**Background**

A regional education authority is buying teaching equipment by tender for its technical schools and colleges. It needs a small fire-fighting robot car kit: a wheeled car that finds a candle flame by itself, drives up to it and puts water on it. Pupils program it, trace its wiring and repair it. Volume is 300 cars a year.

**Goals**

- Find a candle 0.3 to 0.7 m away over at least 100 degrees ahead.
- Turn on the spot in a 350 mm corridor with full water, on floors with friction up to 0.8.
- Drive at 0.15 m/s or more.
- Deliver at least 120 mL of water per fill, landing at least 80 mm ahead of the outlet and swept over 80 degrees.
- Run for one hour at an average of 9 W from a 7.4 V supply.
- Leave every board and wire in view, with at least 20 spare fixing points for pupils' own M3 screws.

**Constraints**

- At most 280 mm long, 230 mm wide and 200 mm high; at most 1.0 kg dry.
- Indoor classrooms. Expect drips and spilt water on the chassis.
- The schools' programs, jumper leads and USB-B cables for the Uno R3 layout must work.
- The schools' chargers give 8.4 V, 1 A for lithium-ion cells, through a 3.5 x 1.35 mm plug. The car is charged standing on its wheels, with water aboard.
- One switch must stop every drive.
- Wearing parts must be available from ordinary hobby and electronics dealers.
- Price aim: EUR 150 delivered, without tooling charges.

The maker is a small educational-equipment workshop with printing, cutting, machining, sheet-metal and soldering benches. It has outside suppliers for moulded, cast, turned and coated parts, circuit boards and catalogue components.

---

**What the water and the corridor ask**

At the limits the car weighs 1.18 kg: 1.0 kg dry and 0.18 kg of water. It has no suspension, so on an uneven floor two diagonal wheels may carry it all, about 6 N each. The hardest drive case is a turn on the spot, when the tyres scrub sideways. The price rules out moulds at 300 a year, so I build from sheet, stock sections and catalogue parts.

**1. Four driven wheels, no steering**

A steered axle on a 162 mm wheelbase at 30 degrees of lock turns about a point 281 mm from the rear axle's middle. That can't fit a 350 mm corridor.

Two driven front wheels and a rear castor would turn with less torque. But the car would then turn about the middle of its front axle. The deck's rear corners, 185 mm behind it and 71 mm out, would sweep a circle of 396 mm.

Four wheels, with the two sides run at different speeds, sweep a circle of 307 mm at most.

**2. A slow gear ratio**

With a 180 mm track, the driving force in a turn is 0.67 of each tyre's grip.

- At 0.89 kg dry, the sum of the pieces without wires, plus water: 2.62 N x 0.8 x 0.67 x 0.0325 m = 0.046 N m per wheel.
- At the 1.18 kg limit: 0.050 N m.

The 1:120 hobby gear motor gives 0.17 N m at 6 V. At stall the driver leaves about 3.8 V, so about 0.10 N m remains. The same motor at 1:48 would give about 0.04 N m and stall at the full 1.18 kg.

The price of 1:120 is speed: 70 rpm on 65 mm wheels is 0.24 m/s unloaded. The lasting rating, about 0.042 N m, is below both, so turns must be short. The wheel's load runs through plain holes in the gearbox case.

**3. One deck in two layers**

A second deck must clear the 24 mm heat sinks. With the 94 mm tank on top and the nozzle above that, the car would pass 200 mm. With the tank below, the upper deck would hide the wiring. So one deck of 208 x 142 mm carries everything.

- The board is 4 mm MDF, routed. Bare MDF swells in spilt water, so it is varnished all over, with its edges and holes. With the whole 11.6 N at mid-wheelbase, bending is 470 N mm / 369 mm³ = 1.3 MPa, which is small for MDF.
- Wood screws would have little thread in 4 mm, so ten M3 tee nuts are pressed in from above, their flanges 0.1 mm below the surface. Two more, pressed in from below, hold the guard of the wheel driver's chip.
- A 2 mm white ABS facing goes over the board. Its laser-cut windows place the tank, the post and the boards' pads without a jig.

**4. Motor brackets that also take pupils' parts**

One 1.5 mm steel bracket serves all four corners, because it has a hole for the gearbox peg on each side. A leg holds the gearbox. An outer flange rises 17.5 mm above the deck with fourteen 4 mm holes. Nine of them lie wholly above the deck, which makes 36 on the car. The tyre runs 3 mm from this flange, so screw heads there must be low. The motor's own button heads leave 1.35 mm.

**5. Water that stops when the pump stops**

The tank is a 55 mm PET drink bottle with its top cut off. A printed tank would cost hours and could seep. It takes 180 mL round the pump, about 4 mm below the rim. Ramping the start over 0.3 s gives 0.8 m/s², which lifts the water at the wall by about 2 mm. Slosh may double that and reach the rim, so a start with a full tank is to be tested. If it spills, the ramp must be longer or the fill smaller.

A catalogue submersible pump feeds a soft 6 x 8 mm PVC hose. The outlet is 169 mm above the floor and the tank's rim 145 mm, so the tank can't siphon empty through the hose.

**6. A trunking post and a micro servo**

The nozzle needs a stand about as large as a micro servo, 22.8 x 12.2 mm. PVC trunking of 25 x 12 mm fits it, and needs only sawing. The lid, glued at both ends so that it can't slide, closes the section against twist. Hot melt holds the foot and the servo.

Bending the hose through 40 degrees takes about 4 x 10 MPa x 137 mm⁴ x 0.7 / 160 mm = 24 N mm, or 0.024 N m. The servo gives 0.06 N m lasting and 0.18 N m at stall. Its plastic output bush carries the hose end and a side push of a few tenths of a newton from the bent hose.

**7. Three flame sensors**

Each receiver sees about 50 degrees. One looks ahead and two are turned 33 degrees outward, which covers 116 degrees. The fields join about 0.23 m ahead, inside the nearest distance asked for. All three receivers overhang the deck's front edge, so it can't shade them.

**8. Supply and wiring**

- **Cells:** two protected 2.2 Ah lithium-ion cells under the deck hold 7.4 x 2.2 = 16 Wh.
- **Fuse:** 3.15 A slow. All wheels stalled draw about 2.7 A, so a stall alone doesn't blow it; the driver's thermal cut-out is then the limit.
- **Panel:** switch, fuse and charging socket sit on a bracket under the rear edge. The socket lies between fuse and switch, so the car charges switched off and upright.
- **Drivers:** one L298N module uses both channels for the wheels; a second runs the pump and is the same spare part. They lose about 2 V running and 3.6 V at stall. They are cheap and have screw terminals that pupils can follow.
- **5 V:** a 3 A converter feeds the servo, sensors and driver logic. Under the deck it would be out of view, so it lies on the free deck ahead of the tank. Spilt water can reach it there, so its clear sleeve is sealed with hot melt at both ends.
- **Cables:** the wires run open above the deck. Below it, four clips hold the supply leads, the converter's leads and the front motors' leads. The converter's leads come up through a slot of 18 x 8 mm.

**Making, at 300 a year**

- Deck: MDF, routed, varnished.
- Facing: ABS sheet, laser cut.
- Motor brackets: steel, laser cut, bent twice, drilled, zinc plated.
- Switch bracket: steel, laser cut, bent once, zinc plated.
- Driver guard: steel, laser cut, bent five times, zinc plated.
- Post channel and lid: PVC trunking, cut square.
- Pads: adhesive foam, die cut.
- Sensor and controller boards: FR4, soldered in the shop. They and the driver modules get clear lacquer, with contacts and trimmers masked.
- Bought: motors, wheels, servo, pump, hose, bottle, drivers, cells and holder, converter, switch, fuse holder, socket and fasteners.

**Assembly and service**

1. Press the tee nuts into the varnished deck and glue on the facing.
2. Bolt each motor to its bracket and screw the brackets under the deck.
3. Fit the cell holder, switch panel and clips.
4. Glue in the post and snap on its lid.
5. Seal both ends of the converter's sleeve with hot melt. Stick down the pads, the converter and the lacquered boards, and screw the guard over the wheel driver's chip.
6. Push the hose on the pump, glue the pump into the tank and the tank into its window.
7. Set the servo in hot melt, fit the horn and tape the hose to it.
8. Plug, clamp and solder the wiring, screw on the wheels and strap in the cells.

A motor comes off after its wheel, two screws with lock nuts and its soldered leads. Boards peel off their pads, the wheel driver after its guard's two screws. The cells are changed from below, so the tank must first be emptied and sponged out.

**Check against the brief**

- **Size:** met, 244 x 206 x 179 mm.
- **Dry mass:** to be weighed. The estimate is 0.81 kg; adding up the pieces gives nearer 0.89 kg without wires.
- **Turning room:** met by the outline, 307 mm about the car's middle. Drift during a turn is to be tested, as the wheels have no encoders.
- **Turning torque:** met for short turns on a flat floor, 0.050 against 0.10 N m. On an uneven floor, with two diagonal wheels carrying the full mass, each would need 0.10 N m and may stall. A lasting turn with full water exceeds the motors' lasting rating. Stronger motors would mend both, a rocking axle the first; the model has neither.
- **Speed:** to be tested; about 0.2 m/s expected under load.
- **Flame angle:** met by the sensors' fields, 116 degrees. Range is to be tested.
- **Water delivered:** to be tested. About 23 mL stays below the inlet, leaving some 157 mL.
- **Throw:** to be tested. A free flow of 1.4 L/min leaves the 6 mm bore at 0.8 m/s and lands about 115 mm ahead; lift will shorten that. The open hose pours and makes no jet.
- **Sweep:** the servo turns 180 degrees; the hose is to be tested over the 80 asked.
- **Running time:** met on rated capacity, 16 Wh against 9 Wh.
- **Charging upright, single stop:** met. The 3.5 x 1.35 mm socket, rated 12 V and 1 A, faces rearward about 33 mm above the floor. The switch cuts the supply to both drivers and the converter, which feed every drive.
- **Uno R3:** the outline, holes, pin sockets and USB-B socket match. The schools' programs are to be tested, as the design doesn't show the board's chips.
- **Boards and wires in view:** missed in part. The seven boards on the deck and the signal wires are in view, except that the guard covers the wheel driver's chip and over a third of its board, which show only through the slots; the supply leads, most of the converter's leads and the front motors' leads are under the deck. The buyer is to be asked whether the leads may be seen from below only, and the chip through slots only. If not, the leads need a way above the deck and the guard must be of open mesh; neither is drawn.
- **Spare fixing points:** met, 36.
- **Dealer spares:** met for motors, wheels, servo, pump, drivers and cells. The pump is glued in, so it is changed with its tank.
- **Spilt water:** missed until a spill over the running car has been tried. The deck's varnish, the boards' lacquer and the converter's seals aren't in the model yet. The boards are open to splashes from above and their contacts stay bare; if the trial fails, they need a cover.
- **Price:** not costed. The bottle, trunking, hobby motors and driver modules serve it.

The wheel driver's chip may reach about 90 °C in a lasting turn, hot enough to hurt a finger. That is another reason to keep turns short. Pupils write the programs, so a guard of 1.5 mm steel also keeps fingers off the chip and its heat sink. Its slots are 4 mm wide, and it stands at least 2 mm off the heat sink. It slows the cooling, so its own heat and the chip's have to be tested, also with all wheels stalled. The chip then turns 2.6 A x 3.6 V = 9.4 W into heat and would run up to its thermal cut-out, so the drive needs a stall cut-off that acts sooner. That isn't in the model yet.

**To do next**

All four hold up the car's release.

1. Measure how hot the chip and its guard get.
2. Try a spill over the running car, and see whether the leads in the slot carry water down to the switch.
3. Put the questions of the leads and the guard to the buyer.
4. Choose stronger motors or a rocking axle, and add the stall cut-off.

design.py (build123d, millimetres) builds the pieces and their assembly, and ends with product, the parts list, where each made piece names the folder of its shop programs. Its other words: bodies: what moves as one, the first standing still; joins: how the copies of a body hold; joints: a tree, each at 0 in the pose drawn; holds_by: the pair that keeps a setting, or hand, or load; rolls: how it runs on the floor; cables: drawn only; order: each copy with the way it comes from, and how far; show: about six seconds of the product at work; along: threaded on before the wire is fixed; yearly: how many are made in a year; spec: the ratings, loads, sizes and flows of such a product; drives: what moves each axis; tools: tool points with their payload. Part 1 of 2:

FILE: design.py
"""Fire-fighting robot car: four driven wheels, three flame sensors, a swept nozzle and a pump in an open tank.

The front is -y and the car's left is +x.
"""
import math

from build123d import *


BASE = (Align.CENTER, Align.CENTER, Align.MIN)
HANG = (Align.CENTER, Align.CENTER, Align.MAX)
UP, DOWN = [0, 0, 1], [0, 0, -1]
CORNERS = {"front left": (1, -1), "front right": (-1, -1), "rear left": (1, 1), "rear right": (-1, 1)}

# Deck: a brown board under a white facing
DECK_L, DECK_W, DECK_T, FACING_T = 208, 142, 4, 2
DECK_TOP = 53
DECK_SEAT = DECK_TOP - FACING_T  # what stands in a window of the facing is glued to the board here
DECK_UNDER = DECK_SEAT - DECK_T
DECK_CORNER = 1
SPARE_HOLE, SPARE_AT = 3.5, (63, 2)
WINDOW_PLAY = 0.4  # windows that place the post, the tank and the boards' pads
TEE_FLANGE, TEE_T, TEE_BARREL, TEE_H, TEE_RIBS = 12, 0.8, 4.6, 3.5, 16  # M3 tee nuts under the facing
TEE_HOLE, TEE_RECESS, TEE_SUNK = 4.5, 13, 0.9

# Wheels
WHEEL_R, WHEEL_W = 32.5, 26
AXLE_Y = 81
WHEEL_X = 77  # inner face of the tyre
TREAD_PITCHES, TREAD_DEPTH = 20, 1
TREAD_INNER = [(-6, 0.6), (2.2, 0.6), (6, 6.2), (-2.2, 6.2)]
TREAD_SHOULDER = [(-4.4, 7.4), (3.6, 7.4), (4.4, 14), (-3.6, 14)]
RIM_R, RIM_BORE, FLANGE_R, FLANGE_T, BOSS_R = 23.2, 21.6, 24.8, 1.2, 5.5
BEAD_STRETCH = 0.5
SPOKES = 5
DISC_Z, DISC_DISH, DISC_T = 23, 2, 2
WINDOW_IN, WINDOW_OUT, WINDOW_ANGLE, WINDOW_FOOT, WINDOW_WALL = 9.5, 21.2, 29, 15.5, 1.3
SOCKET_END, SOCKET_FLOOR, SOCKET_WEB = -1.5, 6, 1.5
HUB_DRAFT = 1

# TT gear motor
GEARBOX_W, GEARBOX_T = 22.5, 18.8
GEARBOX_NOSE, GEARBOX_TAIL, NECK_END, CAN_END, CAP_END = 11.3, -26, -37, -46, -50.5
NECK_T, CAN_D, CAN_T = 17, 20, 15
SHAFT_D, SHAFT_FLAT, SHAFT_OUT = 5.4, 3.7, 9
MOUNT_X, MOUNT_PITCH, PEG_X, LUG_X, HOOK_X = -20.5, 17.5, -11, 14.3, -31
TAB_X, TAB_Y = -48, 5.5

# Motor bracket
SHEET, BEND_R = 1.5, 1.5
BRACKET_X, BRACKET_Y = 74, AXLE_Y + MOUNT_X  # outer face, middle
BRACKET_L, BRACKET_H, BRACKET_CORNER = 60, 23.5, 4
PERF_D, PERF_PITCH, PERF_LOW = 4, 12, 6.5
PERF = [((i - (n - 1) / 2) * PERF_PITCH, PERF_LOW + row * PERF_PITCH / 2) for row, n in enumerate((5, 4, 5)) for i in range(n)]
WEB_W, LEG_W, LEG_H, RELIEF = 30, 29, 28.5, 2  # web under the deck and the motor's leg
EAR_HOLES, EAR_CORNER = [(-24.5, -23.5), (-24.5, 23.5)], 2
CLEAR_D, PEG_HOLE = 3.4, 4.5
AXLE_DROP = DECK_UNDER - WHEEL_R
LEG_HOLES = [-AXLE_DROP + side * MOUNT_PITCH / 2 for side in (1, -1)]
PEG_HOLES = [(side * (PEG_X - MOUNT_X), -AXLE_DROP) for side in (1, -1)]

# Post of 25 x 12 trunking, servo and nozzle
POST_W, POST_D, POST_H = 25, 12, 88
LID_H = POST_H - FACING_T  # the channel stands in a window of the facing, the lid on the facing
POST_AT = (14, -78.5)
CHANNEL_HALF = [(6, 12.5), (0.3, 12.5), (0.3, 10.8), (-1.9, 10.8), (-1.9, 11.5), (-3, 11.5), (-4.9, 10.8), (-4.9, 9.8), (1.3, 9.8), (1.3, 11.5), (5, 11.5)]
CHANNEL_FRONT = min(x for x, y in CHANNEL_HALF)
LID_HALF = [(-6, 12.5), (-0.2, 12.5), (-0.2, 11.5), (-1.2, 10.8), (-1.9, 10.8), (-1.9, 11.5), (-5, 11.5)]
GLUE_PLUG = 6  # depth of the hot melt in the post's top
SERVO_L, SERVO_W, SERVO_AXIS = 22.8, 12.2, 6.1
SERVO_DOWN, SERVO_UP, COLLAR_H, SPLINE_D, SPLINE_H = 15.9, 6.8, 4, 4.8, 3
SERVO_EARS, SERVO_EAR_PITCH = 32.3, 27.8
SERVO_LEAD_Z = 4 - SERVO_DOWN
SPLINE_TOP = SERVO_UP + COLLAR_H + SPLINE_H
HORN_TOP, HORN_T, HORN_REACH = SPLINE_TOP + 2, 1.5, 19
SERVO_AT = (POST_AT[0], POST_AT[1] + SERVO_L / 2 - SERVO_AXIS, DECK_SEAT + POST_H + SERVO_DOWN)
HOSE_D, HOSE_BORE = 8, 6
HOSE_Z = HORN_TOP + HOSE_D / 2
NOZZLE_BACK, NOZZLE_STRAIGHT, NOZZLE_BEND, NOZZLE_DROOP = 2, 26, 75, 23
NOZZLE_TIP = (-NOZZLE_STRAIGHT - NOZZLE_BEND * math.sin(math.radians(NOZZLE_DROOP)), 0, HOSE_Z - NOZZLE_BEND * (1 - math.cos(math.radians(NOZZLE_DROOP))))
TAPE_FROM, TAPE_T = 4, 0.4

# Tank, a cut-off drink bottle, and pump
TANK_AT = (-42, -2)
TANK_R, TANK_H, TANK_WALL = 27.5, 94, 0.3
TANK_FOOT = [(27.3, 7), (27, 17), (25.7, 34), (26.6, 47), (TANK_R, 57)]
TANK_HEEL = 6
TANK_WINDOW = 52  # meets the heel
SLEEVE_FROM, SLEEVE_T = TANK_FOOT[-1][1], 0.1
PUMP_D, PUMP_TAIL, PUMP_FACE, PUMP_AXIS, PUMP_TURN = 23.5, -20, 17, 13.5, 0  # pump and its place
OUTLET_AT, OUTLET_TOP = (11.5, 5.5), 22
PUMP_AT = (*TANK_AT, DECK_SEAT + TANK_WALL + PUMP_AXIS)

# Cells, fuse, main switch, charging socket and cable clips under the deck, and the 5 V converter on it
HOLDER_AT = (12, 10)
HOLDER_L, HOLDER_W, HOLDER_H, HOLDER_FLOOR, CELL_PITCH = 77, 41, 20, 1.5, 20
HOLDER_HOLES = [(-18, -10), (18, 10)]
CELL_D, CELL_L = 18.4, 68  # with its protection board
STRAP_W, STRAP_T = 20, 1.2
CELL_Z, CELL_STUD = HOLDER_FLOOR + CELL_D / 2, 35.9
PANEL_AT, SWITCH_X, CHARGE_X, FUSE_X = (0, 98), -15, 4, 19
PANEL_W, PANEL_H, PANEL_FOOT, PANEL_CORNER = 72, 24, 17, 3
PANEL_HOLES = [(-30, -8), (30, -8)]
SWITCH_CUT, SWITCH_Z, SWITCH_DEPTH, SWITCH_TABS = (19.2, 13), -13.5, 12.5, (0, 7)
FUSE_CUT, FUSE_FLAT, FUSE_PLAY = 12.7, 5.5, 0.1  # D-shaped hole; its flat from the middle
FUSE_D, FUSE_DEPTH, FUSE_TAB, FUSE_SIDE_Z = 10, 25, 5, -22
CHARGE_NECK, CHARGE_FLATS, CHARGE_PLAY, CHARGE_L, CHARGE_DEEP = 8, 7.3, 0.2, 12, 9
CHARGE_FLANGE, CHARGE_FLANGE_H, CHARGE_PANEL, CHARGE_NUT, CHARGE_NUT_H = 10.2, 1.5, 2, 10, 2
CHARGE_TAGS, CHARGE_TAG = (0, -2.6, 2.6), (1.6, 0.3, 5)  # pin, sleeve, switch
CONVERTER_AT, CONVERTER_SIZE = (-17, -58), (14, 28, 7)
LEAD_SLOT_AT, LEAD_SLOT = (-17, -31), (8, 18)  # the converter's leads come up through the deck here
CLIP_AT, CLIP_W, CLIP_WAY = [(48, 0), (-48, 0), (-40, 70), (-20, 10)], 10, (5, 2)

# Boards. Parts stand as reference: (piece, x, y, angle), by the middle of their leads.
BOARD_T, PITCH, TERMINAL_PITCH, BOARD_HOLE = 1.6, 2.54, 5, 3.2
BOARD_PAD, SENSOR_PAD, PAD_T, PAD_CORNER = (40, 40), (11, 20), 5, 1  # adhesive foam, which takes the clipped leads
BOARD_Z = DECK_SEAT + PAD_T
PLUG_H, SOCKET_H, PIN = 14, 8.5, 0.64
CONTACT = PIN - 0.04  # between the leaves of a socket
SPLICE_AT, SPLICE_D, SPLICE_L = (-9, -26, 71), 4.5, 22

SENSOR_W, SENSOR_L, SENSOR_HOLE = 14, 32, (0, 8.2)
SENSOR_X, SENSOR_Y, SENSOR_SPLAY, SENSOR_MID_Y = 60, -93, 33, -97
SENSOR_PARTS = {"Q1": ("Infrared receiver", 0, -14, 0), "RV1": ("Trimmer", -2.9, -0.8, 90), "J1": ("Angled header", 0, 13.6, 90)}
SENSOR_PAD_AT = (0, 5.5)

DRIVER_W, DRIVER_HOLE_PITCH = 43, 37
DRIVER_AT = [(33, -2), (-37, 56)]
SINK_W, SINK_D, SINK_H, SINK_BASE, SINK_FINS, SINK_FIN = 23, 13, 24, 4.5, 6, 1.2
SINK_Y, SINK_SCREW_Z = -8, 19
CHIP_BACK, CHIP_TAB = 7, 1.6
DRIVER_PARTS = {"U1": ("Bridge chip", 0, SINK_Y + CHIP_BACK, 180), "J1": ("Power terminal", 6.5, 17.2, 180), "J2": ("Motor terminal", 17.4, 7, 90), "J3": ("Motor terminal", -17.4, 7, -90),
                "J4": ("Input header", -8.8, 18.5, -90), "C1": ("Capacitor 220 uF", 9.2, 7.8, 90), "C2": ("Capacitor 220 uF", -9.2, 7.8, 90)}
DIODE_X, DIODE_Y, DIODE_PITCH, REGULATOR_AT = 17, -7.4, 3.7, (0, 8.4)

# Guard over the wheel driver's chip and heat sink
GUARD_W, GUARD_L, GUARD_H, GUARD_LOW = 30, 26, 33.5, 9  # the walls end above the diodes and the chip's leads
GUARD_Y, GUARD_FOOT, GUARD_SLOT, GUARD_PITCH = -12, 13.5, (16, 4), 6
GUARD_HOLES = [(-8, -22), (4.5, -22)]  # their tee nuts clear the cell holder and the front left bracket

# Arduino Uno R3 outline, holes and sockets
UNO_W = 53.34
UNO_OUTLINE = [(0, 0), (66.04, 0), (66.04, 2.54), (68.58, 5.08), (68.58, 37.85), (66.04, 40.39), (66.04, 51.82), (64.52, UNO_W), (0, UNO_W)]
UNO_HOLES = [(13.97, 2.54), (15.24, 50.8), (66.04, 7.62), (66.04, 35.56)]
UNO_AT = (7.5, DECK_L / 2)
UNO_PARTS = {"J1": ("USB socket", 6.35, 38.1, 180), "J2": ("Barrel jack", 8.2, 5.6, 0), "J3": ("Socket strip 8", 36.83, 2.54, 90), "J4": ("Socket strip 6", 57.15, 2.54, 90),
             "J5": ("Socket strip 10", 30.23, 50.8, -90), "J6": ("Socket strip 8", 54.61, 50.8, -90), "J7": ("Programming header", 64.9, 27.94, 0),
             "C1": ("Capacitor 47 uF", 18.6, 11, 90), "C2": ("Capacitor 47 uF", 26, 11, 90),
             "J8": ("Supply socket", 20.5, 3.8, 0)}  # keyed socket of the red lead
UNO_PAD_AT = (35, UNO_W / 2)
PH_PITCH, PH_FLOOR, PH_H, PH_PLUG_H, PH_MIDDLE = 2, 1.2, 6, 7, -0.55  # JST PH, 2 ways


def row(count, pitch=PITCH):
    """Offsets of a row about its middle."""
    return [(i - (count - 1) / 2) * pitch for i in range(count)]


def strip(count):
    return [(0, -y) for y in row(count)]


# Leads of each part: hole size and places, pin 1 first
LEADS = {
    "Infrared receiver": (0.9, [(x, 0) for x in row(2)]),
    "Trimmer": (0.8, [(-PITCH / 2, -PITCH), (PITCH / 2, 0), (-PITCH / 2, PITCH)]),
    "Angled header": (1, strip(4)),
    "Bridge chip": (1, [(x, PITCH if i % 2 else -PITCH) for i, x in enumerate(row(15, PITCH / 2))]),
    "Power terminal": (1.3, [(x, 0) for x in row(3, TERMINAL_PITCH)]),
    "Motor terminal": (1.3, [(x, 0) for x in row(2, TERMINAL_PITCH)]),
    "Input header": (1, strip(6) + [(PITCH, y) for y in row(2, 5 * PITCH)]),
    "USB socket": (0.92, [(-2.355, 1.25), (-2.355, -1.25), (-0.355, -1.25), (-0.355, 1.25), (2.355, 6.02), (2.355, -6.02)]),
    "Barrel jack": (1, [(3, 2.35), (-3, 2.35), (0, -2.35)]),
    "Supply socket": (0.75, [(x, 0) for x in row(2, PH_PITCH)]),
    "Socket strip 6": (1, strip(6)),
    "Socket strip 8": (1, strip(8)),
    "Socket strip 10": (1, strip(10)),
    "Programming header": (1, [(x, -y) for y in row(3) for x in row(2)]),
}


# ---------------------------------------------------------------- places

def flat(x, y, angle=0, z=0):
    return Location((x, y, z), (0, 0, angle))


def on_axle(corner, x):
    """On that corner's axle at x from the middle: z points outward, x away from the middle of the car."""
    side, end = CORNERS[corner]
    return Location(Plane((side * x, end * AXLE_Y, WHEEL_R), x_dir=(0, end, 0), z_dir=(side, 0, 0)))


def seat(part):
    return flat(*part[1:], z=BOARD_T)


def point(place, x, y, z=0):
    return [round(v, 2) for v in (place * Pos(x, y, z)).position]


FLIP = Rot(180, 0, 0)
BRACKETS = [flat(side * BRACKET_X, end * BRACKET_Y, 90 - 90 * side, DECK_UNDER) for side, end in CORNERS.values()]
MOTORS = [on_axle(corner, BRACKET_X - GEARBOX_T) for corner in CORNERS]
WHEELS = [on_axle(corner, WHEEL_X) for corner in CORNERS]
HOLDER = flat(*HOLDER_AT, -90, DECK_UNDER) * FLIP
PANEL = flat(*PANEL_AT, 0, DECK_UNDER)
SWITCH, CHARGE, FUSE = [PANEL * Location((x, 0, SWITCH_Z), (-90, 0, 0)) for x in (SWITCH_X, CHARGE_X, FUSE_X)]
CONVERTER = flat(*CONVERTER_AT, 0, DECK_TOP)
CLIPS = [flat(*at, 0, DECK_UNDER) for at in CLIP_AT]
POST = flat(*POST_AT, 0, DECK_SEAT)
SERVO = Location(SERVO_AT, (0, 0, 90))
TANK = flat(*TANK_AT, 0, DECK_SEAT)
PUMP = Location(PUMP_AT, (0, 0, PUMP_TURN))
SENSORS = [flat(SENSOR_X, SENSOR_Y, SENSOR_SPLAY, BOARD_Z), flat(0, SENSOR_MID_Y, 0, BOARD_Z), flat(-SENSOR_X, SENSOR_Y, -SENSOR_SPLAY, BOARD_Z)]
DRIVERS = [flat(*at, 0, BOARD_Z) for at in DRIVER_AT]
WHEEL_DRIVER, PUMP_DRIVER = DRIVERS
GUARD = WHEEL_DRIVER * Pos(0, GUARD_Y, DECK_TOP - BOARD_Z)
UNO = flat(*UNO_AT, -90, BOARD_Z)
BOARDS = [(place, SENSOR_PARTS) for place in SENSORS] + [(place, DRIVER_PARTS) for place in DRIVERS] + [(UNO, UNO_PARTS)]
SENSOR_PADS = [place * Pos(*SENSOR_PAD_AT, -PAD_T) for place in SENSORS]
BOARD_PADS = [place * Pos(0, 0, -PAD_T) for place in (*DRIVERS, UNO * Pos(*UNO_PAD_AT))]
WINDOWS = [(place, [side + WINDOW_PLAY for side in size], corner)
           for places, size, corner in ((SENSOR_PADS, SENSOR_PAD, PAD_CORNER), (BOARD_PADS, BOARD_PAD, PAD_CORNER),
                                        ([POST * Pos((POST_D / 2 + CHANNEL_FRONT) / 2, 0)], (POST_D / 2 - CHANNEL_FRONT, POST_W), WINDOW_PLAY)) for place in places]
DIODES = [place * Pos(x, DIODE_Y + y, BOARD_T) for place in DRIVERS for x in row(2, 2 * DIODE_X) for y in row(4, DIODE_PITCH)]
SINKS = [place * Pos(0, SINK_Y, BOARD_T) for place in DRIVERS]
SHEET_SCREWS = [place * Pos(x, y, -SHEET) * FLIP for place in BRACKETS for x, y in EAR_HOLES] + [PANEL * Pos(x, y, -SHEET) * FLIP for x, y in PANEL_HOLES]
MOTOR_BOLTS = [place * Pos(MOUNT_X, y, 0) for place in MOTORS for y in row(2, MOUNT_PITCH)]
TEE_NUTS = [tuple(point(place, 0, 0)[:2]) for place in SHEET_SCREWS]
GUARD_NUTS = [tuple(point(GUARD, x, y)[:2]) for x, y in GUARD_HOLES]  # pressed in from below
TEE_PLACES = [flat(x, y, 0, DECK_SEAT - TEE_SUNK) for x, y in TEE_NUTS] + [flat(x, y, 0, DECK_UNDER) * FLIP for x, y in GUARD_NUTS]


def seats(piece):
    """Where the copies of a soldered part stand, board by board."""
    return [place * seat(part) for place, parts in BOARDS for part in parts.values() if part[0] == piece]


def plug_on(board, part, first, ways, z):
    """A plug over that many pins of a strip, from the pin numbered first."""
    pins = LEADS[part[0]][1][first - 1:first - 1 + ways]
    return board * seat(part) * Pos(0, (pins[0][1] + pins[-1][1]) / 2, z)


SENSOR_PLUGS = [place * Location((4.04, PITCH / 2, PITCH / 2), (0, 90, 0)) for place in seats("Angled header")]
WHEEL_PLUG = plug_on(WHEEL_DRIVER, DRIVER_PARTS["J4"], 2, 4, PITCH)
PUMP_PLUG = plug_on(PUMP_DRIVER, DRIVER_PARTS["J4"], 4, 2, PITCH)
JUMPERS = [place * Pos(PITCH / 2, y, PITCH) for place in seats("Input header") for y in row(2, 5 * PITCH)]
D2_PLUG = plug_on(UNO, UNO_PARTS["J6"], 3, 4, SOCKET_H)
D8_PLUG = plug_on(UNO, UNO_PARTS["J5"], 1, 2, SOCKET_H)
A0_PLUG = plug_on(UNO, UNO_PARTS["J4"], 1, 3, SOCKET_H)
D11_PLUG = plug_on(UNO, UNO_PARTS["J5"], 4, 1, SOCKET_H)
SUPPLY_PLUG = UNO * seat(UNO_PARTS["J8"]) * Pos(0, 0, PH_FLOOR)
SPLICE = Location(Plane(SPLICE_AT, x_dir=(1, 0.15, 0), z_dir=(-0.15, 1, 0.1)))


# ---------------------------------------------------------------- chassis

def deck_outline():
    with BuildSketch() as outline:
        RectangleRounded(DECK_W, DECK_L, DECK_CORNER)
        with Locations(SPARE_AT):
            Circle(SPARE_HOLE / 2, mode=Mode.SUBTRACT)
        with Locations(LEAD_SLOT_AT):
            RectangleRounded(*LEAD_SLOT, 2, mode=Mode.SUBTRACT)
    return outline.sketch


def make_deck():
    with BuildPart() as deck:
        extrude(deck_outline(), DECK_T)
        with Locations(*[(x, y, DECK_T) for x, y in TEE_NUTS]):
            CounterBoreHole(TEE_HOLE / 2, TEE_RECESS / 2, TEE_SUNK)
        with Locations(*[(x, y, DECK_T) for x, y in GUARD_NUTS]):
            Hole(TEE_HOLE / 2)
    return deck.part


def make_deck_facing():
    with BuildPart() as facing:
        with BuildSketch():
            add(deck_outline())
            for place, size, corner in WINDOWS:
                with Locations(Pos(0, 0, -DECK_SEAT) * place):
                    RectangleRounded(*size, corner, mode=Mode.SUBTRACT)
            with Locations(TANK_AT):
                Circle(TANK_WINDOW / 2, mode=Mode.SUBTRACT)
            with Locations(*GUARD_NUTS):
                Circle(CLEAR_D / 2, mode=Mode.SUBTRACT)
        extrude(amount=FACING_T)
    return facing.part


def bend_section(centre, quarter):
    """The section of a square bend about its centre, in the quarter that the two signs give."""
    with BuildSketch() as section:
        with Locations(centre):
            Circle(BEND_R + SHEET)
            Circle(BEND_R, mode=Mode.SUBTRACT)
            Rectangle(5, 5, align=tuple(Align.MIN if sign > 0 else Align.MAX for sign in quarter), mode=Mode.INTERSECT)
    return section.sketch


def make_motor_bracket():
    """One shape for all four corners. z = 0 is the deck's underside, x = 0 the outer face."""
    outer, leg_root = BEND_R + SHEET, BEND_R - GEARBOX_T
    with BuildPart() as bracket:
        with BuildSketch():
            with Locations((-outer, 0)):
                Rectangle(WEB_W - outer, BRACKET_L, align=(Align.MAX, Align.CENTER))
            with Locations((leg_root, 0)):
                Rectangle(WEB_W, LEG_W + 2 * RELIEF, align=(Align.MAX, Align.CENTER), mode=Mode.SUBTRACT)
            fillet(vertices().group_by(Axis.X)[0], EAR_CORNER)
            with Locations(*[(leg_root, y) for y in row(2, LEG_W + RELIEF)]):
                SlotOverall(3 * RELIEF, RELIEF, mode=Mode.SUBTRACT)
            with Locations(*EAR_HOLES):
                Circle(CLEAR_D / 2, mode=Mode.SUBTRACT)
        extrude(amount=-SHEET)
        extrude(Plane.XZ * bend_section((-outer, BEND_R), (1, -1)), BRACKET_L / 2, both=True)
        with BuildSketch(Plane.YZ):
            with Locations((0, BEND_R)):
                Rectangle(BRACKET_L, BRACKET_H - BEND_R, align=(Align.CENTER, Align.MIN))
            fillet(vertices().group_by(Axis.Y)[-1], BRACKET_CORNER)
            with Locations(*PERF):
                Circle(PERF_D / 2, mode=Mode.SUBTRACT)
        extrude(amount=-SHEET)
        extrude(Plane.XZ * bend_section((leg_root, -outer), (-1, 1)), LEG_W / 2, both=True)
        with BuildSketch(Plane.YZ.offset(-GEARBOX_T)):
            with Locations((0, -outer)):
                Rectangle(LEG_W, LEG_H - outer, align=(Align.CENTER, Align.MAX))
            fillet(vertices().group_by(Axis.Y)[0], BRACKET_CORNER)
            with Locations(*PEG_HOLES):
                Circle(PEG_HOLE / 2, mode=Mode.SUBTRACT)
        extrude(amount=-SHEET)
        with Locations(*[Location((-GEARBOX_T - SHEET, 0, z), (0, -90, 0)) for z in LEG_HOLES]):
            Hole(CLEAR_D / 2, SHEET + BEND_R)
    return bracket.part


def flatted(diameter, above, below):
    """A circle with flats at these distances from its middle."""
    with BuildSketch() as section:
        Circle(diameter / 2)
        with Locations((0, (above - below) / 2)):
            Rectangle(2 * diameter, above + below, mode=Mode.INTERSECT)
    return section.sketch


def make_switch_bracket():
    """z = 0 is the deck's underside, y = 0 the panel's face."""
    outer, half = BEND_R + SHEET, (CHARGE_FLATS + CHARGE_PLAY) / 2
    fuse_hole = flatted(FUSE_CUT, FUSE_CUT, FUSE_FLAT)  # D-hole of a 5 x 20 fuse holder
    charge_hole = flatted(CHARGE_NECK + CHARGE_PLAY, half, half)  # M8 barrel socket with two flats
    with BuildPart() as bracket:
        with BuildSketch():
            with Locations((0, -outer)):
                Rectangle(PANEL_W, PANEL_FOOT - outer, align=(Align.CENTER, Align.MAX))
            fillet(vertices().group_by(Axis.Y)[0], PANEL_CORNER)
            with Locations(*PANEL_HOLES):
                Circle(CLEAR_D / 2, mode=Mode.SUBTRACT)
        extrude(amount=-SHEET)
        extrude(Plane.YZ * bend_section((-outer, -outer), (1, 1)), PANEL_W / 2, both=True)
        with BuildSketch(Plane.XZ):
            with Locations((0, -outer)):
                Rectangle(PANEL_W, PANEL_H - outer, align=(Align.CENTER, Align.MAX))
            fillet(vertices().group_by(Axis.Y)[0], PANEL_CORNER)
            with Locations((SWITCH_X, SWITCH_Z)):
                Rectangle(*SWITCH_CUT, mode=Mode.SUBTRACT)  # panel cut-out of a 21 x 15 rocker switch
            with Locations((FUSE_X, SWITCH_Z)):
                add(fuse_hole, mode=Mode.SUBTRACT)
            with Locations((CHARGE_X, SWITCH_Z)):
                add(charge_hole, mode=Mode.SUBTRACT)
        extrude(amount=SHEET)
    return bracket.part


def make_driver_guard():
    """A slotted hood, bent from one sheet. z = 0 is the deck's top, and the foot points to -y."""
    outer = BEND_R + SHEET
    width, length, top = GUARD_W - 2 * outer, GUARD_L - 2 * outer, GUARD_H - outer
    walls = [(Plane.YZ.offset(GUARD_W / 2), length, GUARD_LOW), (Plane.YZ.offset(SHEET - GUARD_W / 2), length, GUARD_LOW),
             (Plane.XZ.offset(GUARD_L / 2), width, outer), (Plane.XZ.offset(SHEET - GUARD_L / 2), width, GUARD_LOW)]
    with BuildPart() as guard:
        with BuildSketch(Plane.XY.offset(GUARD_H)):
            Rectangle(width, length)
            with Locations(*[(x, 0) for x in row(3, GUARD_PITCH)]):
                SlotOverall(*GUARD_SLOT, rotation=90, mode=Mode.SUBTRACT)
        extrude(amount=-SHEET)
        for side in (1, -1):
            extrude(Plane.XZ * bend_section((side * width / 2, top), (side, 1)), length / 2, both=True)
            extrude(Plane.YZ * bend_section((side * length / 2, top), (side, 1)), width / 2, both=True)
        for plane, across, low in walls:
            with BuildSketch(plane):
                with Locations((0, low)):
                    Rectangle(across, top - low, align=(Align.CENTER, Align.MIN))
                with Locations(*[(x, (GUARD_LOW + top) / 2) for x in row(3, GUARD_PITCH)]):
                    SlotOverall(*GUARD_SLOT, rotation=90, mode=Mode.SUBTRACT)
            extrude(amount=-SHEET)
        extrude(Plane.YZ * bend_section((-GUARD_L / 2 - BEND_R, outer), (1, -1)), width / 2, both=True)
        with BuildSketch():
            with Locations((0, -GUARD_L / 2 - BEND_R)):
                Rectangle(width, GUARD_FOOT, align=(Align.CENTER, Align.MAX))
            fillet(vertices().group_by(Axis.Y)[0], PANEL_CORNER)
            with Locations(*GUARD_HOLES):
                Circle(CLEAR_D / 2, mode=Mode.SUBTRACT)
        extrude(amount=SHEET)
    return guard.part


# ---------------------------------------------------------------- wheels

def shaft_section(play=0):
    with BuildSketch() as section:
        Circle((SHAFT_D + play) / 2)
        Rectangle(SHAFT_FLAT + play, 2 * SHAFT_D, mode=Mode.INTERSECT)
    return section.sketch


def hub_windows(grow=0):
    """The windows between the spokes, drafted from the outer face down to the foot of their walls."""
    corner = WINDOW_OUT * math.cos(math.radians(WINDOW_ANGLE)), WINDOW_OUT * math.sin(math.radians(WINDOW_ANGLE))
    with BuildPart() as window:
        with BuildSketch(Plane.XY.offset(DISC_Z)):
            with BuildLine():
                Polyline(corner, (WINDOW_IN, 1.5), (WINDOW_IN, -1.5), (corner[0], -corner[1]))
                ThreePointArc(corner, (WINDOW_OUT, 0), (corner[0], -corner[1]))
            make_face()
            fillet(vertices(), 2)
            if grow:
                offset(amount=grow)
        extrude(amount=DISC_Z - WINDOW_FOOT, dir=(0, 0, -1), taper=HUB_DRAFT)
    return [Rot(0, 0, 360 / SPOKES * i) * window.part for i in range(SPOKES)]


def hub_under_face():
    """All inside the rim that lies a little under the dished face."""
    face, centre = DISC_Z - 0.5, DISC_Z - DISC_DISH - 0.5
    with BuildPart() as room:
        with BuildSketch(Plane.XZ):
            Polygon((0, 0), (RIM_R, 0), (RIM_R, face), (RIM_BORE, face), (BOSS_R, centre), (0, centre), align=None)
        revolve(axis=Axis.Z)
    return room.part


def make_wheel_hub():
    """z = 0 is the inner flange."""
    bore, centre = RIM_BORE, DISC_Z - DISC_DISH
    inside_corners = [(4.5, centre - DISC_T), (bore, DISC_Z - DISC_T), (bore, DISC_Z), (RIM_R, FLANGE_T), (RIM_R, WHEEL_W - FLANGE_T)]
    with BuildPart() as hub:
        with BuildSketch(Plane.XZ):
            Polygon((0, SOCKET_END), (4.2, SOCKET_END), (4.5, centre - DISC_T), (bore, DISC_Z - DISC_T), (bore + 0.3, 0), (FLANGE_R, 0), (FLANGE_R, FLANGE_T), (RIM_R, FLANGE_T),
                    (RIM_R, WHEEL_W - FLANGE_T), (FLANGE_R, WHEEL_W - FLANGE_T), (FLANGE_R, WHEEL_W), (bore + 1, WHEEL_W), (bore + 0.3, WHEEL_W - 0.7), (bore, DISC_Z),
                    (BOSS_R, centre), (4.8, centre + 1.8), (3.6, centre + 2.6), (0, centre + 2.6), align=None)
            fillet([corner for corner in vertices() if (round(corner.X, 2), round(corner.Y, 2)) in inside_corners], 0.5)
        revolve(axis=Axis.Z)
        add([wall & hub_under_face() for wall in hub_windows(WINDOW_WALL)])
        add(hub_windows(), mode=Mode.SUBTRACT)
        extrude(Pos(0, 0, SOCKET_END) * shaft_section(0.1), SOCKET_FLOOR - SOCKET_END, mode=Mode.SUBTRACT)  # TT motor shaft, 5.4 with flats 3.7 apart
        with Locations((0, 0, SOCKET_END)):
            Cone(SHAFT_D / 2 + 0.5, SHAFT_FLAT / 2 - 0.3, 1.6, align=BASE, mode=Mode.SUBTRACT)  # lead-in
        with Locations((0, 0, SOCKET_FLOOR + SOCKET_WEB)):
            Cone(2.3, 2.55, WHEEL_W - SOCKET_FLOOR, align=BASE, mode=Mode.SUBTRACT)  # well of the wheel screw
            Cylinder(1.2, SOCKET_WEB, align=HANG, mode=Mode.SUBTRACT)
    return hub.part


def tyre_room():
    """The hollow between the beads."""
    with BuildPart() as room:
        with BuildSketch(Plane.XZ):
            with BuildLine():
                Polyline((26.5, 10), (RIM_R + 0.5, 9.3), (20, 9.3), (20, -9.3), (RIM_R + 0.5, -9.3), (26.5, -10))
                ThreePointArc((26.5, 10), (28.4, 9.7), (29.3, 8))
                ThreePointArc((29.3, 8), (29.8, 0), (29.3, -8))
                ThreePointArc((29.3, -8), (28.4, -9.7), (26.5, -10))
            make_face()
        revolve(axis=Axis.Z)
    return room.part


def make_tyre():
    """z = 0 is the middle of the tread."""
    half, bead, seat_r = WHEEL_W / 2, WHEEL_W / 2 - FLANGE_T, RIM_R - BEAD_STRETCH
    with BuildPart() as tyre:
        with BuildSketch(Plane.XZ):
            with BuildLine():
                Polyline((29.6, half + 1), (22, half + 1), (22, -half - 1), (29.6, -half - 1))
                ThreePointArc((29.6, half + 1), (WHEEL_R - TREAD_DEPTH, 0), (29.6, -half - 1))
            make_face()
        revolve(axis=Axis.Z)
        blocks = []
        for outline, side, shift in ((TREAD_INNER, 1, 0), (TREAD_INNER, -1, 0.5), (TREAD_SHOULDER, 1, 0.5), (TREAD_SHOULDER, -1, 0)):
            with BuildSketch(Plane.YZ.offset(28.5), mode=Mode.PRIVATE) as block:
                Polygon(*[(along, side * across) for along, across in outline][::side], align=None)
                fillet(block.vertices(), 0.8)
            prism = extrude(block.sketch, 5, dir=(1, 0, 0), mode=Mode.PRIVATE)
            blocks += [Rot(0, 0, 360 / TREAD_PITCHES * (i + shift)) * prism for i in range(TREAD_PITCHES)]
        add(blocks)
        with BuildSketch(Plane.XZ):
            with BuildLine():
                for s in (1, -1):
                    Polyline((seat_r, 0), (seat_r, s * bead), (FLANGE_R + 0.2, s * bead), (FLANGE_R + 0.5, s * (half - 0.3)))
                    ThreePointArc((FLANGE_R + 0.5, s * (half - 0.3)), (27.3, s * half), (29.2, s * (half - 0.3)))
                    ThreePointArc((29.2, s * (half - 0.3)), (31, s * 11.4), (31.9, s * 9))
                ThreePointArc((31.9, 9), (WHEEL_R, 0), (31.9, -9))
            make_face()
        revolve(axis=Axis.Z, mode=Mode.INTERSECT)
        add(tyre_room(), mode=Mode.SUBTRACT)
    return tyre.part


# ---------------------------------------------------------------- TT gear motor: the shaft is z, the screwed face z = 0

def motor_section(x, diameter, flats):
    with BuildSketch(Plane.YZ.offset(x)) as section:
        with Locations((0, GEARBOX_T / 2)):
            Circle(diameter / 2)
            Rectangle(diameter + 1, flats, mode=Mode.INTERSECT)
    return section.sketch


def make_gearbox():
    middle = GEARBOX_T / 2
    with BuildPart() as box:
        with BuildSketch():
            with Locations(((GEARBOX_NOSE + GEARBOX_TAIL) / 2, 0)):
                Rectangle(GEARBOX_NOSE - GEARBOX_TAIL, GEARBOX_W)
            fillet(vertices().group_by(Axis.X)[-1], 5)
        extrude(amount=GEARBOX_T)
        chamfer(box.edges().group_by(Axis.Z)[0] + box.edges().group_by(Axis.Z)[-1], 0.5)
        extrude(motor_section(GEARBOX_TAIL, GEARBOX_W - 0.3, NECK_T), NECK_END - GEARBOX_TAIL)
        with Locations((HOOK_X, 0, middle)):
            Box(2.5, 3, GEARBOX_T - 0.2)  # hooks of the strap
        with BuildSketch(Plane.XY.offset(middle)):
            with Locations((LUG_X - 2, 0)):
                SlotCenterToCenter(4, 5.4)
            with Locations((LUG_X, 0)):
                Circle(1.5, mode=Mode.SUBTRACT)
        extrude(amount=1.5, both=True)
        with Locations((0, 0, GEARBOX_T)):
            Cylinder(4.5, 0.8, align=BASE)
        with Locations((PEG_X, 0, 0)):
            Cylinder(2, 2, align=HANG)
        with Locations(*[(MOUNT_X, y, 0) for y in row(2, MOUNT_PITCH)]):
            Cylinder(1.55, GEARBOX_T, align=BASE, mode=Mode.SUBTRACT)
        with Locations((0, 0, 0.4)):
            Cylinder(SHAFT_D / 2 + 0.05, 2 * GEARBOX_T, align=BASE, mode=Mode.SUBTRACT)
    return box.part


def make_motor_can():
    with BuildPart() as can:
        extrude(motor_section(NECK_END, CAN_D, CAN_T), CAN_END - NECK_END)
    return can.part


def make_motor_cap():
    with BuildPart() as cap:
        extrude(motor_section(CAN_END, CAN_D, CAN_T), CAP_END - CAN_END)
        extrude(motor_section(CAP_END, 10, 9), -1.5)  # rear bearing
        with Locations(*[(TAB_X, y, GEARBOX_T / 2) for y in (TAB_Y, -TAB_Y)]):
            Box(2, 1, CAN_T / 2 + 2, align=BASE)  # solder tabs
    return cap.part


def make_motor_strap():
    end, hook_end = CAP_END - 1.5, HOOK_X + 3.5
    with BuildPart() as strap:
        with BuildSketch(Plane.XZ):
            with Locations((hook_end + 5, GEARBOX_T / 2)):
                RectangleRounded(hook_end + 5.7 - end, NECK_T + 1.4, 2.7, align=(Align.MAX, Align.CENTER))
                RectangleRounded(hook_end + 5 - end, NECK_T, 2, align=(Align.MAX, Align.CENTER), mode=Mode.SUBTRACT)
                Rectangle(10, 2 * NECK_T, mode=Mode.SUBTRACT)
        extrude(amount=3.5, both=True)
        with Locations((HOOK_X, 0, GEARBOX_T / 2)):
            Box(2.7, 3.4, 2 * GEARBOX_T, mode=Mode.SUBTRACT)
    return strap.part


def make_motor_shaft():
    with BuildPart() as shaft:
        with Locations((0, 0, 0.5)):
            Cylinder(SHAFT_D / 2, GEARBOX_T, align=BASE)
        extrude(Pos(0, 0, GEARBOX_T) * shaft_section(), SHAFT_OUT)
        with Locations((0, 0, GEARBOX_T + SHAFT_OUT)):
            Hole(0.9, 7)
    return shaft.part


# ---------------------------------------------------------------- post, servo and nozzle

def both_halves(half):
    return half + [(x, -y) for x, y in reversed(half)]


def make_post_channel():
    with BuildPart() as channel:
        with BuildSketch():
            Polygon(*both_halves(CHANNEL_HALF), align=None)
        extrude(amount=POST_H, dir=(0, 0, 1))
    return channel.part


def make_post_lid():
    with BuildPart() as lid:
        with BuildSketch():
            Polygon(*both_halves(LID_HALF), align=None)
        extrude(amount=LID_H, dir=(0, 0, 1))
    return lid.part


def make_glue_bead():
    with BuildPart() as bead:
        with BuildSketch():
            with Locations((1, 0)):
                RectangleRounded(POST_D + 5.6, POST_W + 5, 3)
        with BuildSketch(Plane.XY.offset(2.5)):
            RectangleRounded(POST_D + 1.2, POST_W + 1.2, 1)
        loft()
        Box(POST_D, POST_W, 10, mode=Mode.SUBTRACT)
    return bead.part


def make_servo_glue():
    """Hot melt that fills the post's top and wells up at the servo's ends; z = 0 is the top."""
    room = [(LID_HALF[-1][0], CHANNEL_HALF[7][1]), *CHANNEL_HALF[8:]]
    with BuildPart() as glue:
        with BuildSketch():
            Polygon(*both_halves(room), align=None)
        extrude(amount=GLUE_PLUG, dir=(0, 0, -1))
        with BuildSketch(Plane.YZ):
            Polygon((SERVO_L / 2, 0), (POST_W / 2, 0), (SERVO_L / 2, 1.5), align=None)
            mirror(about=Plane.YZ)
        extrude(amount=POST_D / 2 - 1, both=True)
    return glue.part


def make_servo_case():
    """The output is z, the underside of the ears z = 0, and the lead leaves at +x."""
    middle = SERVO_AXIS - SERVO_L / 2
    with BuildPart() as case:
        with BuildSketch(Plane.XY.offset(-SERVO_DOWN)):
            with Locations((middle, 0)):
                RectangleRounded(SERVO_L, SERVO_W, 0.6)
        extrude(amount=SERVO_DOWN + SERVO_UP)
        with BuildSketch(Plane.XY.offset(-10), Plane.XY.offset(3.5)):  # seams of floor and lid
            with Locations((middle, 0)):
                Rectangle(SERVO_L + 1, SERVO_W + 1)
                Rectangle(SERVO_L - 0.5, SERVO_W - 0.5, mode=Mode.SUBTRACT)
        extrude(amount=0.25, mode=Mode.SUBTRACT)
        with BuildSketch():
            with Locations((middle, 0)):
                RectangleRounded(SERVO_EARS, SERVO_W, 1)
                with GridLocations(SERVO_EAR_PITCH, 0, 2, 1):
                    Circle(1, mode=Mode.SUBTRACT)
                with GridLocations(SERVO_EARS - 1, 0, 2, 1):
                    Rectangle(3, 1, mode=Mode.SUBTRACT)
        extrude(amount=2.5)
        with BuildSketch(Plane.XY.offset(SERVO_UP)):
            Circle(5.8)
            with Locations((-6.6, 0)):
                Circle(2.8)
        extrude(amount=COLLAR_H)
        with Locations((0, 0, SERVO_UP + COLLAR_H)):
            Hole(SPLINE_D / 2 + 0.05, COLLAR_H)
        with Locations((SERVO_AXIS, 0, SERVO_LEAD_Z)):
            Box(3, 4.2, 1.7, mode=Mode.SUBTRACT)
    return case.part


def servo_spline():
    with BuildSketch() as spline:
        Circle(SPLINE_D / 2)
        with PolarLocations(SPLINE_D / 2, 21):
            Rectangle(0.4, 0.3, mode=Mode.SUBTRACT)
    return spline.sketch


def make_servo_output():
    with BuildPart() as output:
        with Locations((0, 0, SERVO_UP + 0.1)):
            Cylinder(SPLINE_D / 2, COLLAR_H + 0.3, align=BASE)
        extrude(Pos(0, 0, SPLINE_TOP) * servo_spline(), -SPLINE_H)
        with Locations((0, 0, SPLINE_TOP)):
            Hole(1, 4.5)
    return output.part


def make_servo_horn():
    with BuildPart() as horn:
        with Locations((0, 0, HORN_TOP)):
            Cylinder(3.6, HORN_TOP - SPLINE_TOP + SPLINE_H - 0.5, align=HANG)
        with BuildSketch(Plane.XY.offset(HORN_TOP)):
            Polygon((0, 2.8), (2 - HORN_REACH, 2), (2 - HORN_REACH, -2), (0, -2.8), align=None)
            with Locations((2 - HORN_REACH, 0)):
                Circle(2)
            with Locations(*[(x - 11.5, 0) for x in row(5, 2.5)]):
                Circle(0.5, mode=Mode.SUBTRACT)
        extrude(amount=-HORN_T)
        extrude(Pos(0, 0, SPLINE_TOP) * servo_spline(), -SPLINE_H, mode=Mode.SUBTRACT)
        with Locations((0, 0, HORN_TOP)):
            CounterBoreHole(1.1, 2.1, 1.4)
    return horn.part


def make_horn_screw():
    with BuildPart() as screw:
        Cylinder(1.9, 1.2, align=BASE)
        Cylinder(1, 4, align=HANG)
        with Locations((0, 0, 1.2)):
            Box(2.2, 0.5, 1.4, mode=Mode.SUBTRACT)
            Box(0.5, 2.2, 1.4, mode=Mode.SUBTRACT)
    return screw.part


def make_nozzle():
    """The free end of the hose, in the servo's frame."""
    with BuildPart() as nozzle:
        with BuildLine(Plane.XZ):
            Line((NOZZLE_BACK, HOSE_Z), (-NOZZLE_STRAIGHT, HOSE_Z))
            JernArc((-NOZZLE_STRAIGHT, HOSE_Z), (-1, 0), NOZZLE_BEND, NOZZLE_DROOP)
        with BuildSketch(Plane((NOZZLE_BACK, 0, HOSE_Z), z_dir=(-1, 0, 0))):
            Circle(HOSE_D / 2)
            Circle(HOSE_BORE / 2, mode=Mode.SUBTRACT)
        sweep()
    return nozzle.part


def make_tape():
    """Insulating tape wound round the hose and the horn's arm."""
    with BuildPart() as tape:
        for grow, mode in ((TAPE_T, Mode.ADD), (0, Mode.SUBTRACT)):
            with BuildSketch(Plane.YZ.offset(-TAPE_FROM)):
                with Locations((0, HOSE_Z)):
                    Circle(HOSE_D / 2 + grow)
                low = HORN_TOP - HORN_T - grow
                Polygon((-2.65 - grow, low), (2.65 + grow, low), (3.9 + grow, HOSE_Z - 0.9), (-3.9 - grow, HOSE_Z - 0.9), align=None)
            extrude(amount=TAPE_FROM - NOZZLE_STRAIGHT, mode=mode)
    return tape.part


# ---------------------------------------------------------------- tank and pump

def tank_body(wall=0, top=TANK_H):
    foot = [(r - wall, z) for r, z in TANK_FOOT]
    heel = (TANK_FOOT[0][0] - TANK_HEEL, wall)
    with BuildPart() as body:
        with BuildSketch(Plane.XZ):
            with BuildLine():
                Polyline(foot[-1], (foot[-1][0], top), (0, top), (0, wall), heel)
                TangentArc(heel, (foot[0][0], TANK_HEEL), tangent=(1, 0))
                Line((foot[0][0], TANK_HEEL), foot[0])
                Spline(*foot, tangents=((0, 1), (0, 1)))
            make_face()
        revolve(axis=Axis.Z)
    return body.part


def make_tank():
    with BuildPart() as tank:
        add(tank_body())
        add(tank_body(TANK_WALL, TANK_H + 1), mode=Mode.SUBTRACT)
    return tank.part


def make_tank_sleeve():
    """The bottle's wrap-round film."""
    with BuildPart() as sleeve:
        with BuildSketch():
            Circle(TANK_R + SLEEVE_T)
            Circle(TANK_R, mode=Mode.SUBTRACT)
        extrude(amount=TANK_H - SLEEVE_FROM)
    return sleeve.part


def make_pump_body():
    """The impeller's axis is x; the inlet is at +x and the outlet points up."""
    with BuildPart() as pump:
        with BuildSketch():
            Polygon((PUMP_TAIL, 0), (PUMP_FACE + 2.5, 0), (PUMP_FACE + 2.5, 6), (PUMP_FACE, 6.5), (PUMP_FACE, PUMP_D / 2 - 1), (PUMP_FACE - 1, PUMP_D / 2), (6.3, PUMP_D / 2),
                    (6, PUMP_D / 2 - 0.3), (5.7, PUMP_D / 2), (PUMP_TAIL + 2, PUMP_D / 2), (PUMP_TAIL, PUMP_D / 2 - 2), align=None)
        revolve(axis=Axis.X)
        with Locations((-2, 0, -PUMP_AXIS)):
            Box(28, 10, 4, align=BASE)  # foot
        with Locations(OUTLET_AT):
            Cylinder(HOSE_BORE / 2 + 0.2, OUTLET_TOP, align=BASE)  # for a hose of 6 bore
            Cylinder(2.25, OUTLET_TOP, align=BASE, mode=Mode.SUBTRACT)
        with Locations((PUMP_TAIL + 5, 0, 8)):
            Cylinder(2.5, 6, align=BASE)  # potted entry of the lead
        with BuildSketch():
            Polygon((0, 0), (PUMP_FACE + 3, 0), (PUMP_FACE + 3, 2.5), (15, 2.5), (15, 9.8), (8, 9.8), (8, 1.03), (0, 1.03), align=None)  # inlet, chamber, shaft bush
        revolve(axis=Axis.X, mode=Mode.SUBTRACT)
    return pump.part


def make_pump_impeller():
    with BuildPart() as impeller:
        with BuildSketch():
            Polygon((0.1, 0), (12, 0), (12, 2), (9.5, 2), (9.5, 7.5), (8.5, 7.5), (8.5, 1), (0.1, 1), align=None)
        revolve(axis=Axis.X)
        with BuildSketch(Plane.YZ.offset(9.5)):
            with PolarLocations(4.6, 4):
                Rectangle(5.6, 1)
        extrude(amount=4.5)
    return impeller.part


# ---------------------------------------------------------------- supply

def make_cell_holder():
    with BuildPart() as tray:
        with BuildSketch():
            RectangleRounded(HOLDER_L, HOLDER_W, 1)
        extrude(amount=HOLDER_H)
        with Locations((0, 0, HOLDER_FLOOR)):
            Box(HOLDER_L - 3, HOLDER_W - 2.2, HOLDER_H, align=BASE, mode=Mode.SUBTRACT)
            Box(HOLDER_L - 3, 1.2, 3, align=BASE)
        with Locations((0, 0, HOLDER_H)):
            Box(HOLDER_L / 2, 2 * HOLDER_W, HOLDER_H, mode=Mode.SUBTRACT)  # room for fingers
        with Locations(*[(x, y, HOLDER_FLOOR) for x, y in HOLDER_HOLES]):
            CounterSinkHole(1.6, 3.05, HOLDER_FLOOR, counter_sink_angle=90)
    return tray.part


def make_cell_contacts():
    """A stud and a conical spring for each cell; the springs are 9.5 long when free, and drawn as the cells press them."""
    plate = HOLDER_L / 2 - 1.7
    fitted = plate + CELL_STUD - CELL_L - 0.4
    coil = Helix(pitch=fitted / 3, height=fitted, radius=5.5, cone_angle=-16)
    with BuildPart() as spring:
        with BuildSketch(Plane(coil @ 0, z_dir=coil % 0)):
            Circle(0.35)
        sweep(path=coil, is_frenet=True)
    with BuildPart() as contacts:
        for way in (1, -1):
            with Locations((0, way * CELL_PITCH / 2, CELL_Z)):
                with GridLocations(2 * plate, 0, 2, 1):
                    Box(0.4, 15, 13)
                with Locations(Location((way * CELL_STUD, 0, 0), (0, 90 * way, 0))):
                    Cylinder(3, plate - CELL_STUD, align=BASE)
                with Locations(Location((-way * (plate - 0.3), 0, 0), (0, 90 * way, 0))):
                    add(spring.part)
    return contacts.part


def make_cell():
    with BuildPart() as cell:
        Cylinder(CELL_D / 2, CELL_L - 1.2, align=BASE)
        chamfer(cell.edges().filter_by(GeomType.CIRCLE), 0.4)
        Cylinder(3.3, CELL_L, align=BASE)
    return cell.part


def make_cell_strap():
    """Hook-and-loop tape over the cells; its hook ends are stuck to the holder's sides."""
    top = CELL_Z + CELL_D / 2
    with BuildPart() as strap:
        with BuildSketch(Plane.YZ):
            RectangleRounded(HOLDER_W + 2 * STRAP_T, 2 * (top + STRAP_T), CELL_D / 2 + STRAP_T)
            RectangleRounded(HOLDER_W, 2 * top, CELL_D / 2, mode=Mode.SUBTRACT)
            with Locations((0, 1)):
                Rectangle(2 * HOLDER_W, 2 * top, align=(Align.CENTER, Align.MAX), mode=Mode.SUBTRACT)
        extrude(amount=STRAP_W / 2, both=True)
    return strap.part


def make_fuse_holder():
    """The panel's face is z = 0; the cap takes a screwdriver, and the neck's flat holds against it."""
    neck = FUSE_CUT / 2 - FUSE_PLAY
    with BuildPart() as holder:
        with BuildSketch(Plane.XZ):
            Polygon((0, 4), (5.5, 4), (5.5, 2), (7.5, 2), (7.5, 0), (neck, 0), (neck, -9), (FUSE_D / 2, -10), (FUSE_D / 2, -FUSE_DEPTH), (0, -FUSE_DEPTH), align=None)
        revolve(axis=Axis.Z)
        with Locations((0, FUSE_FLAT - FUSE_PLAY, 0)):
            Box(FUSE_CUT, FUSE_CUT, FUSE_DEPTH, align=(Align.CENTER, Align.MIN, Align.MAX), mode=Mode.SUBTRACT)
        with BuildSketch(Plane.XZ):  # snap wedges
            Polygon((neck - 0.2, -SHEET), (neck - 0.2, -8), (neck + 0.7, -SHEET - 0.4), align=None)
            mirror(about=Plane.YZ)
        extrude(amount=1.2, both=True)
        with Locations((0, 0, 4)):
            Box(8, 1.2, 3, mode=Mode.SUBTRACT)
        with Locations((0, 0, -FUSE_DEPTH)):
            Box(0.5, 2.8, FUSE_TAB, align=HANG)
        with Locations((-FUSE_D / 2, 0, FUSE_SIDE_Z)):
            Box(2, 2.8, 0.5)
    return holder.part


def make_charge_socket():
    """For a 3.5 x 1.35 plug, so that no adapter of the controller's jack fits. The panel's face is z = 0."""
    with BuildPart() as socket:
        extrude(flatted(CHARGE_NECK, CHARGE_FLATS / 2, CHARGE_FLATS / 2), -CHARGE_L)
        Cylinder(CHARGE_FLANGE / 2, CHARGE_FLANGE_H, align=BASE)
        chamfer(socket.edges().group_by(Axis.Z)[-1], 0.5)
        with Locations((0, 0, CHARGE_FLANGE_H)):
            Hole(1.95, CHARGE_DEEP)
    return socket.part


def make_charge_contacts():
    with BuildPart() as contacts:
        with Locations((0, 0, CHARGE_FLANGE_H - CHARGE_DEEP)):
            Cylinder(0.65, CHARGE_DEEP - 1, align=BASE)
        fillet(contacts.edges().group_by(Axis.Z)[-1], 0.4)
        with Locations(*[(0, y, -CHARGE_L) for y in CHARGE_TAGS]):
            Box(*CHARGE_TAG, align=HANG)
    return contacts.part


def make_charge_nut():
    with BuildPart() as nut:
        with BuildSketch(Plane.XY.offset(-CHARGE_PANEL)):
            RegularPolygon(CHARGE_NUT / 2, 6, major_radius=False, rotation=30)
            Circle(CHARGE_NECK / 2 + 0.02, mode=Mode.SUBTRACT)
        extrude(amount=-CHARGE_NUT_H)
    return nut.part


def make_converter():
    """In its clear sleeve, z = 0 on the deck; the leads leave at +y."""
    width, length, height = CONVERTER_SIZE
    with BuildPart() as converter:
        with BuildSketch(Plane.XZ):
            RectangleRounded(width, height, 1.5, align=(Align.CENTER, Align.MIN))
        extrude(amount=length / 2, both=True)
    return converter.part


def make_cable_clip():
    """Self-adhesive, z = 0 on the deck; the wires run along y and go in from +x."""
    width, height = CLIP_WAY
    with BuildPart() as clip:
        Box(CLIP_W, CLIP_W, 2, align=HANG)
        with BuildSketch(Plane.XZ):
            with Locations((0, -3)):
                RectangleRounded(width + 2.4, height + 2.4, 1.2)
                Rectangle(width, height, mode=Mode.SUBTRACT)
                Rectangle(width, height / 2, align=(Align.MIN, Align.MIN), mode=Mode.SUBTRACT)
        extrude(amount=3, both=True)
    return clip.part


def make_switch_housing():
    with BuildPart() as housing:
        with BuildSketch():
            RectangleRounded(21, 15, 1)
        extrude(amount=2)
        Box(SWITCH_CUT[0] - 0.3, SWITCH_CUT[1] - 0.3, SWITCH_DEPTH, align=HANG)
        with BuildSketch(Plane.XZ):  # snap wedges
            end = SWITCH_CUT[0] / 2 - 0.2
            Polygon((end, -SHEET), (end, -8), (end + 0.75, -SHEET - 0.4), align=None)
            mirror(about=Plane.YZ)
        extrude(amount=3, both=True)
        with Locations((0, 0, -4.6)):
            Box(SWITCH_CUT[0] - 2.3, SWITCH_CUT[1] - 1.7, 10, align=BASE, mode=Mode.SUBTRACT)
        with Locations((0, 0, 1)):
            Cylinder(0.65, SWITCH_CUT[1] - 0.8, rotation=(90, 0, 0), mode=Mode.SUBTRACT)
        with Locations(*[(x, 0, -SWITCH_DEPTH) for x in SWITCH_TABS]):
            Box(0.8, 4.8, 7.5, align=HANG)
    return housing.part


def make_switch_rocker():
    with BuildPart() as rocker:
        with BuildSketch(Plane.XZ):
            with Locations((0, 1)):
                Circle(8.2)
                Polygon((0, 1.3), (-8.5, 1.3), (-8.5, -3.4), (8.5, -0.6), (8.5, 4.4), align=None, mode=Mode.INTERSECT)
        extrude(amount=SWITCH_CUT[1] / 2 - 1, both=True)
        with Locations((0, 0, 1)):
            Cylinder(0.6, SWITCH_CUT[1] - 0.9, rotation=(90, 0, 0))
    return rocker.part


# ---------------------------------------------------------------- boards

def bare_board(outline, holes, parts):
    with BuildPart() as board:
        with BuildSketch():
            Polygon(*outline, align=None)
            with Locations(*holes):
                Circle(BOARD_HOLE / 2, mode=Mode.SUBTRACT)
            for part in parts.values():
                if part[0] in LEADS:
                    size, pins = LEADS[part[0]]
                    with Locations(*[flat(*part[1:]) * Pos(*pin) for pin in pins]):
                        Circle(size / 2, mode=Mode.SUBTRACT)
        extrude(amount=BOARD_T)
    return board.part


def oblong(width, length):
    return [(x * width / 2, y * length / 2) for x, y in ((-1, -1), (1, -1), (1, 1), (-1, 1))]


def make_sensor_board():
    return bare_board(oblong(SENSOR_W, SENSOR_L), [SENSOR_HOLE], SENSOR_PARTS)


def make_driver_board():
    return bare_board(oblong(DRIVER_W, DRIVER_W), oblong(DRIVER_HOLE_PITCH, DRIVER_HOLE_PITCH), DRIVER_PARTS)


def make_controller_board():
    return bare_board(UNO_OUTLINE, UNO_HOLES, UNO_PARTS)

def foam_pad(size):
    with BuildPart() as pad:
        with BuildSketch():
            RectangleRounded(*size, PAD_CORNER)
        extrude(amount=PAD_T)
    return pad.part


def make_foam_pad():
    return foam_pad(BOARD_PAD)


def make_sensor_pad():
    return foam_pad(SENSOR_PAD)


def sink_outline():
    """The heat sink's section: the chip lies on y = 0, and the fins point to -y."""
    points = [(SINK_W / 2, 0), (-SINK_W / 2, 0)]
    for x in row(SINK_FINS, (SINK_W - SINK_FIN) / (SINK_FINS - 1)):
        points += [(x - SINK_FIN / 2, -SINK_BASE), (x - SINK_FIN / 2, -SINK_D), (x + SINK_FIN / 2, -SINK_D), (x + SINK_FIN / 2, -SINK_BASE)]
    return points[:2] + points[3:-1]


def make_heat_sink():
    with BuildPart() as sink:
        with BuildSketch():
            Polygon(*sink_outline(), align=None)
        extrude(amount=SINK_H)
        with Locations(Location((0, 0, SINK_SCREW_Z), (-90, 0, 0))):
            Hole(1.5, SINK_BASE)  # M3
    return sink.part


# ---------------------------------------------------------------- soldered parts: z = 0 is the top of the board

def leads(piece, top=0.5):
    size, pins = LEADS[piece]
    with BuildPart() as wires:
        with Locations(*[(x, y, top) for x, y in pins]):
            Cylinder(size / 2 - 0.1, top + BOARD_T + 1.2, align=HANG)
    return wires.part


def make_infrared_receiver():
    with BuildPart() as receiver:
        with BuildSketch(Plane.XY.offset(2.95)):
            with BuildLine():
                Polyline((0, -1.3), (2.95, -1.3), (2.95, -2.3), (2.5, -2.3), (2.5, -7.4))
                RadiusArc((2.5, -7.4), (0, -9.9), 2.5)
                Line((0, -9.9), (0, -1.3))
            make_face()
        revolve(axis=Axis((0, 0, 2.95), (0, 1, 0)))
        add(leads("Infrared receiver", 3))
        with Locations(*[(x, -0.6, 2.95) for x in row(2)]):
            Box(0.5, 2, 0.5)
    return receiver.part


def make_trimmer():
    with BuildPart() as trimmer:
        with Locations((-1.3, 0, 0)):
            Box(7, 6.6, 4.8, align=BASE)
        with Locations((-1.3, 0, 4.8)):
            Cylinder(1.7, 0.6, mode=Mode.SUBTRACT)
            Box(2.8, 0.7, 2.4, mode=Mode.SUBTRACT)
            Box(0.7, 2.8, 2.4, mode=Mode.SUBTRACT)
        add(leads("Trimmer"))
    return trimmer.part


def make_angled_header():
    with BuildPart() as header:
        with Locations((1.5, 0, 0)):
            Box(PITCH, 4 * PITCH, PITCH, align=(Align.MIN, Align.CENTER, Align.MIN))
        with Locations(*[(0, y, PITCH / 2) for y in row(4)]):
            Box(10, PIN, PIN, align=(Align.MIN, Align.CENTER, Align.CENTER))
        add(leads("Angled header", PITCH / 2 + PIN / 2))
    return header.part


def pin_header(piece):
    with BuildPart() as header:
        with Locations(*LEADS[piece][1]):
            Box(PITCH, PITCH, PITCH, align=BASE)
            Box(PIN, PIN, PITCH + 6, align=BASE)
        add(leads(piece))
    return header.part
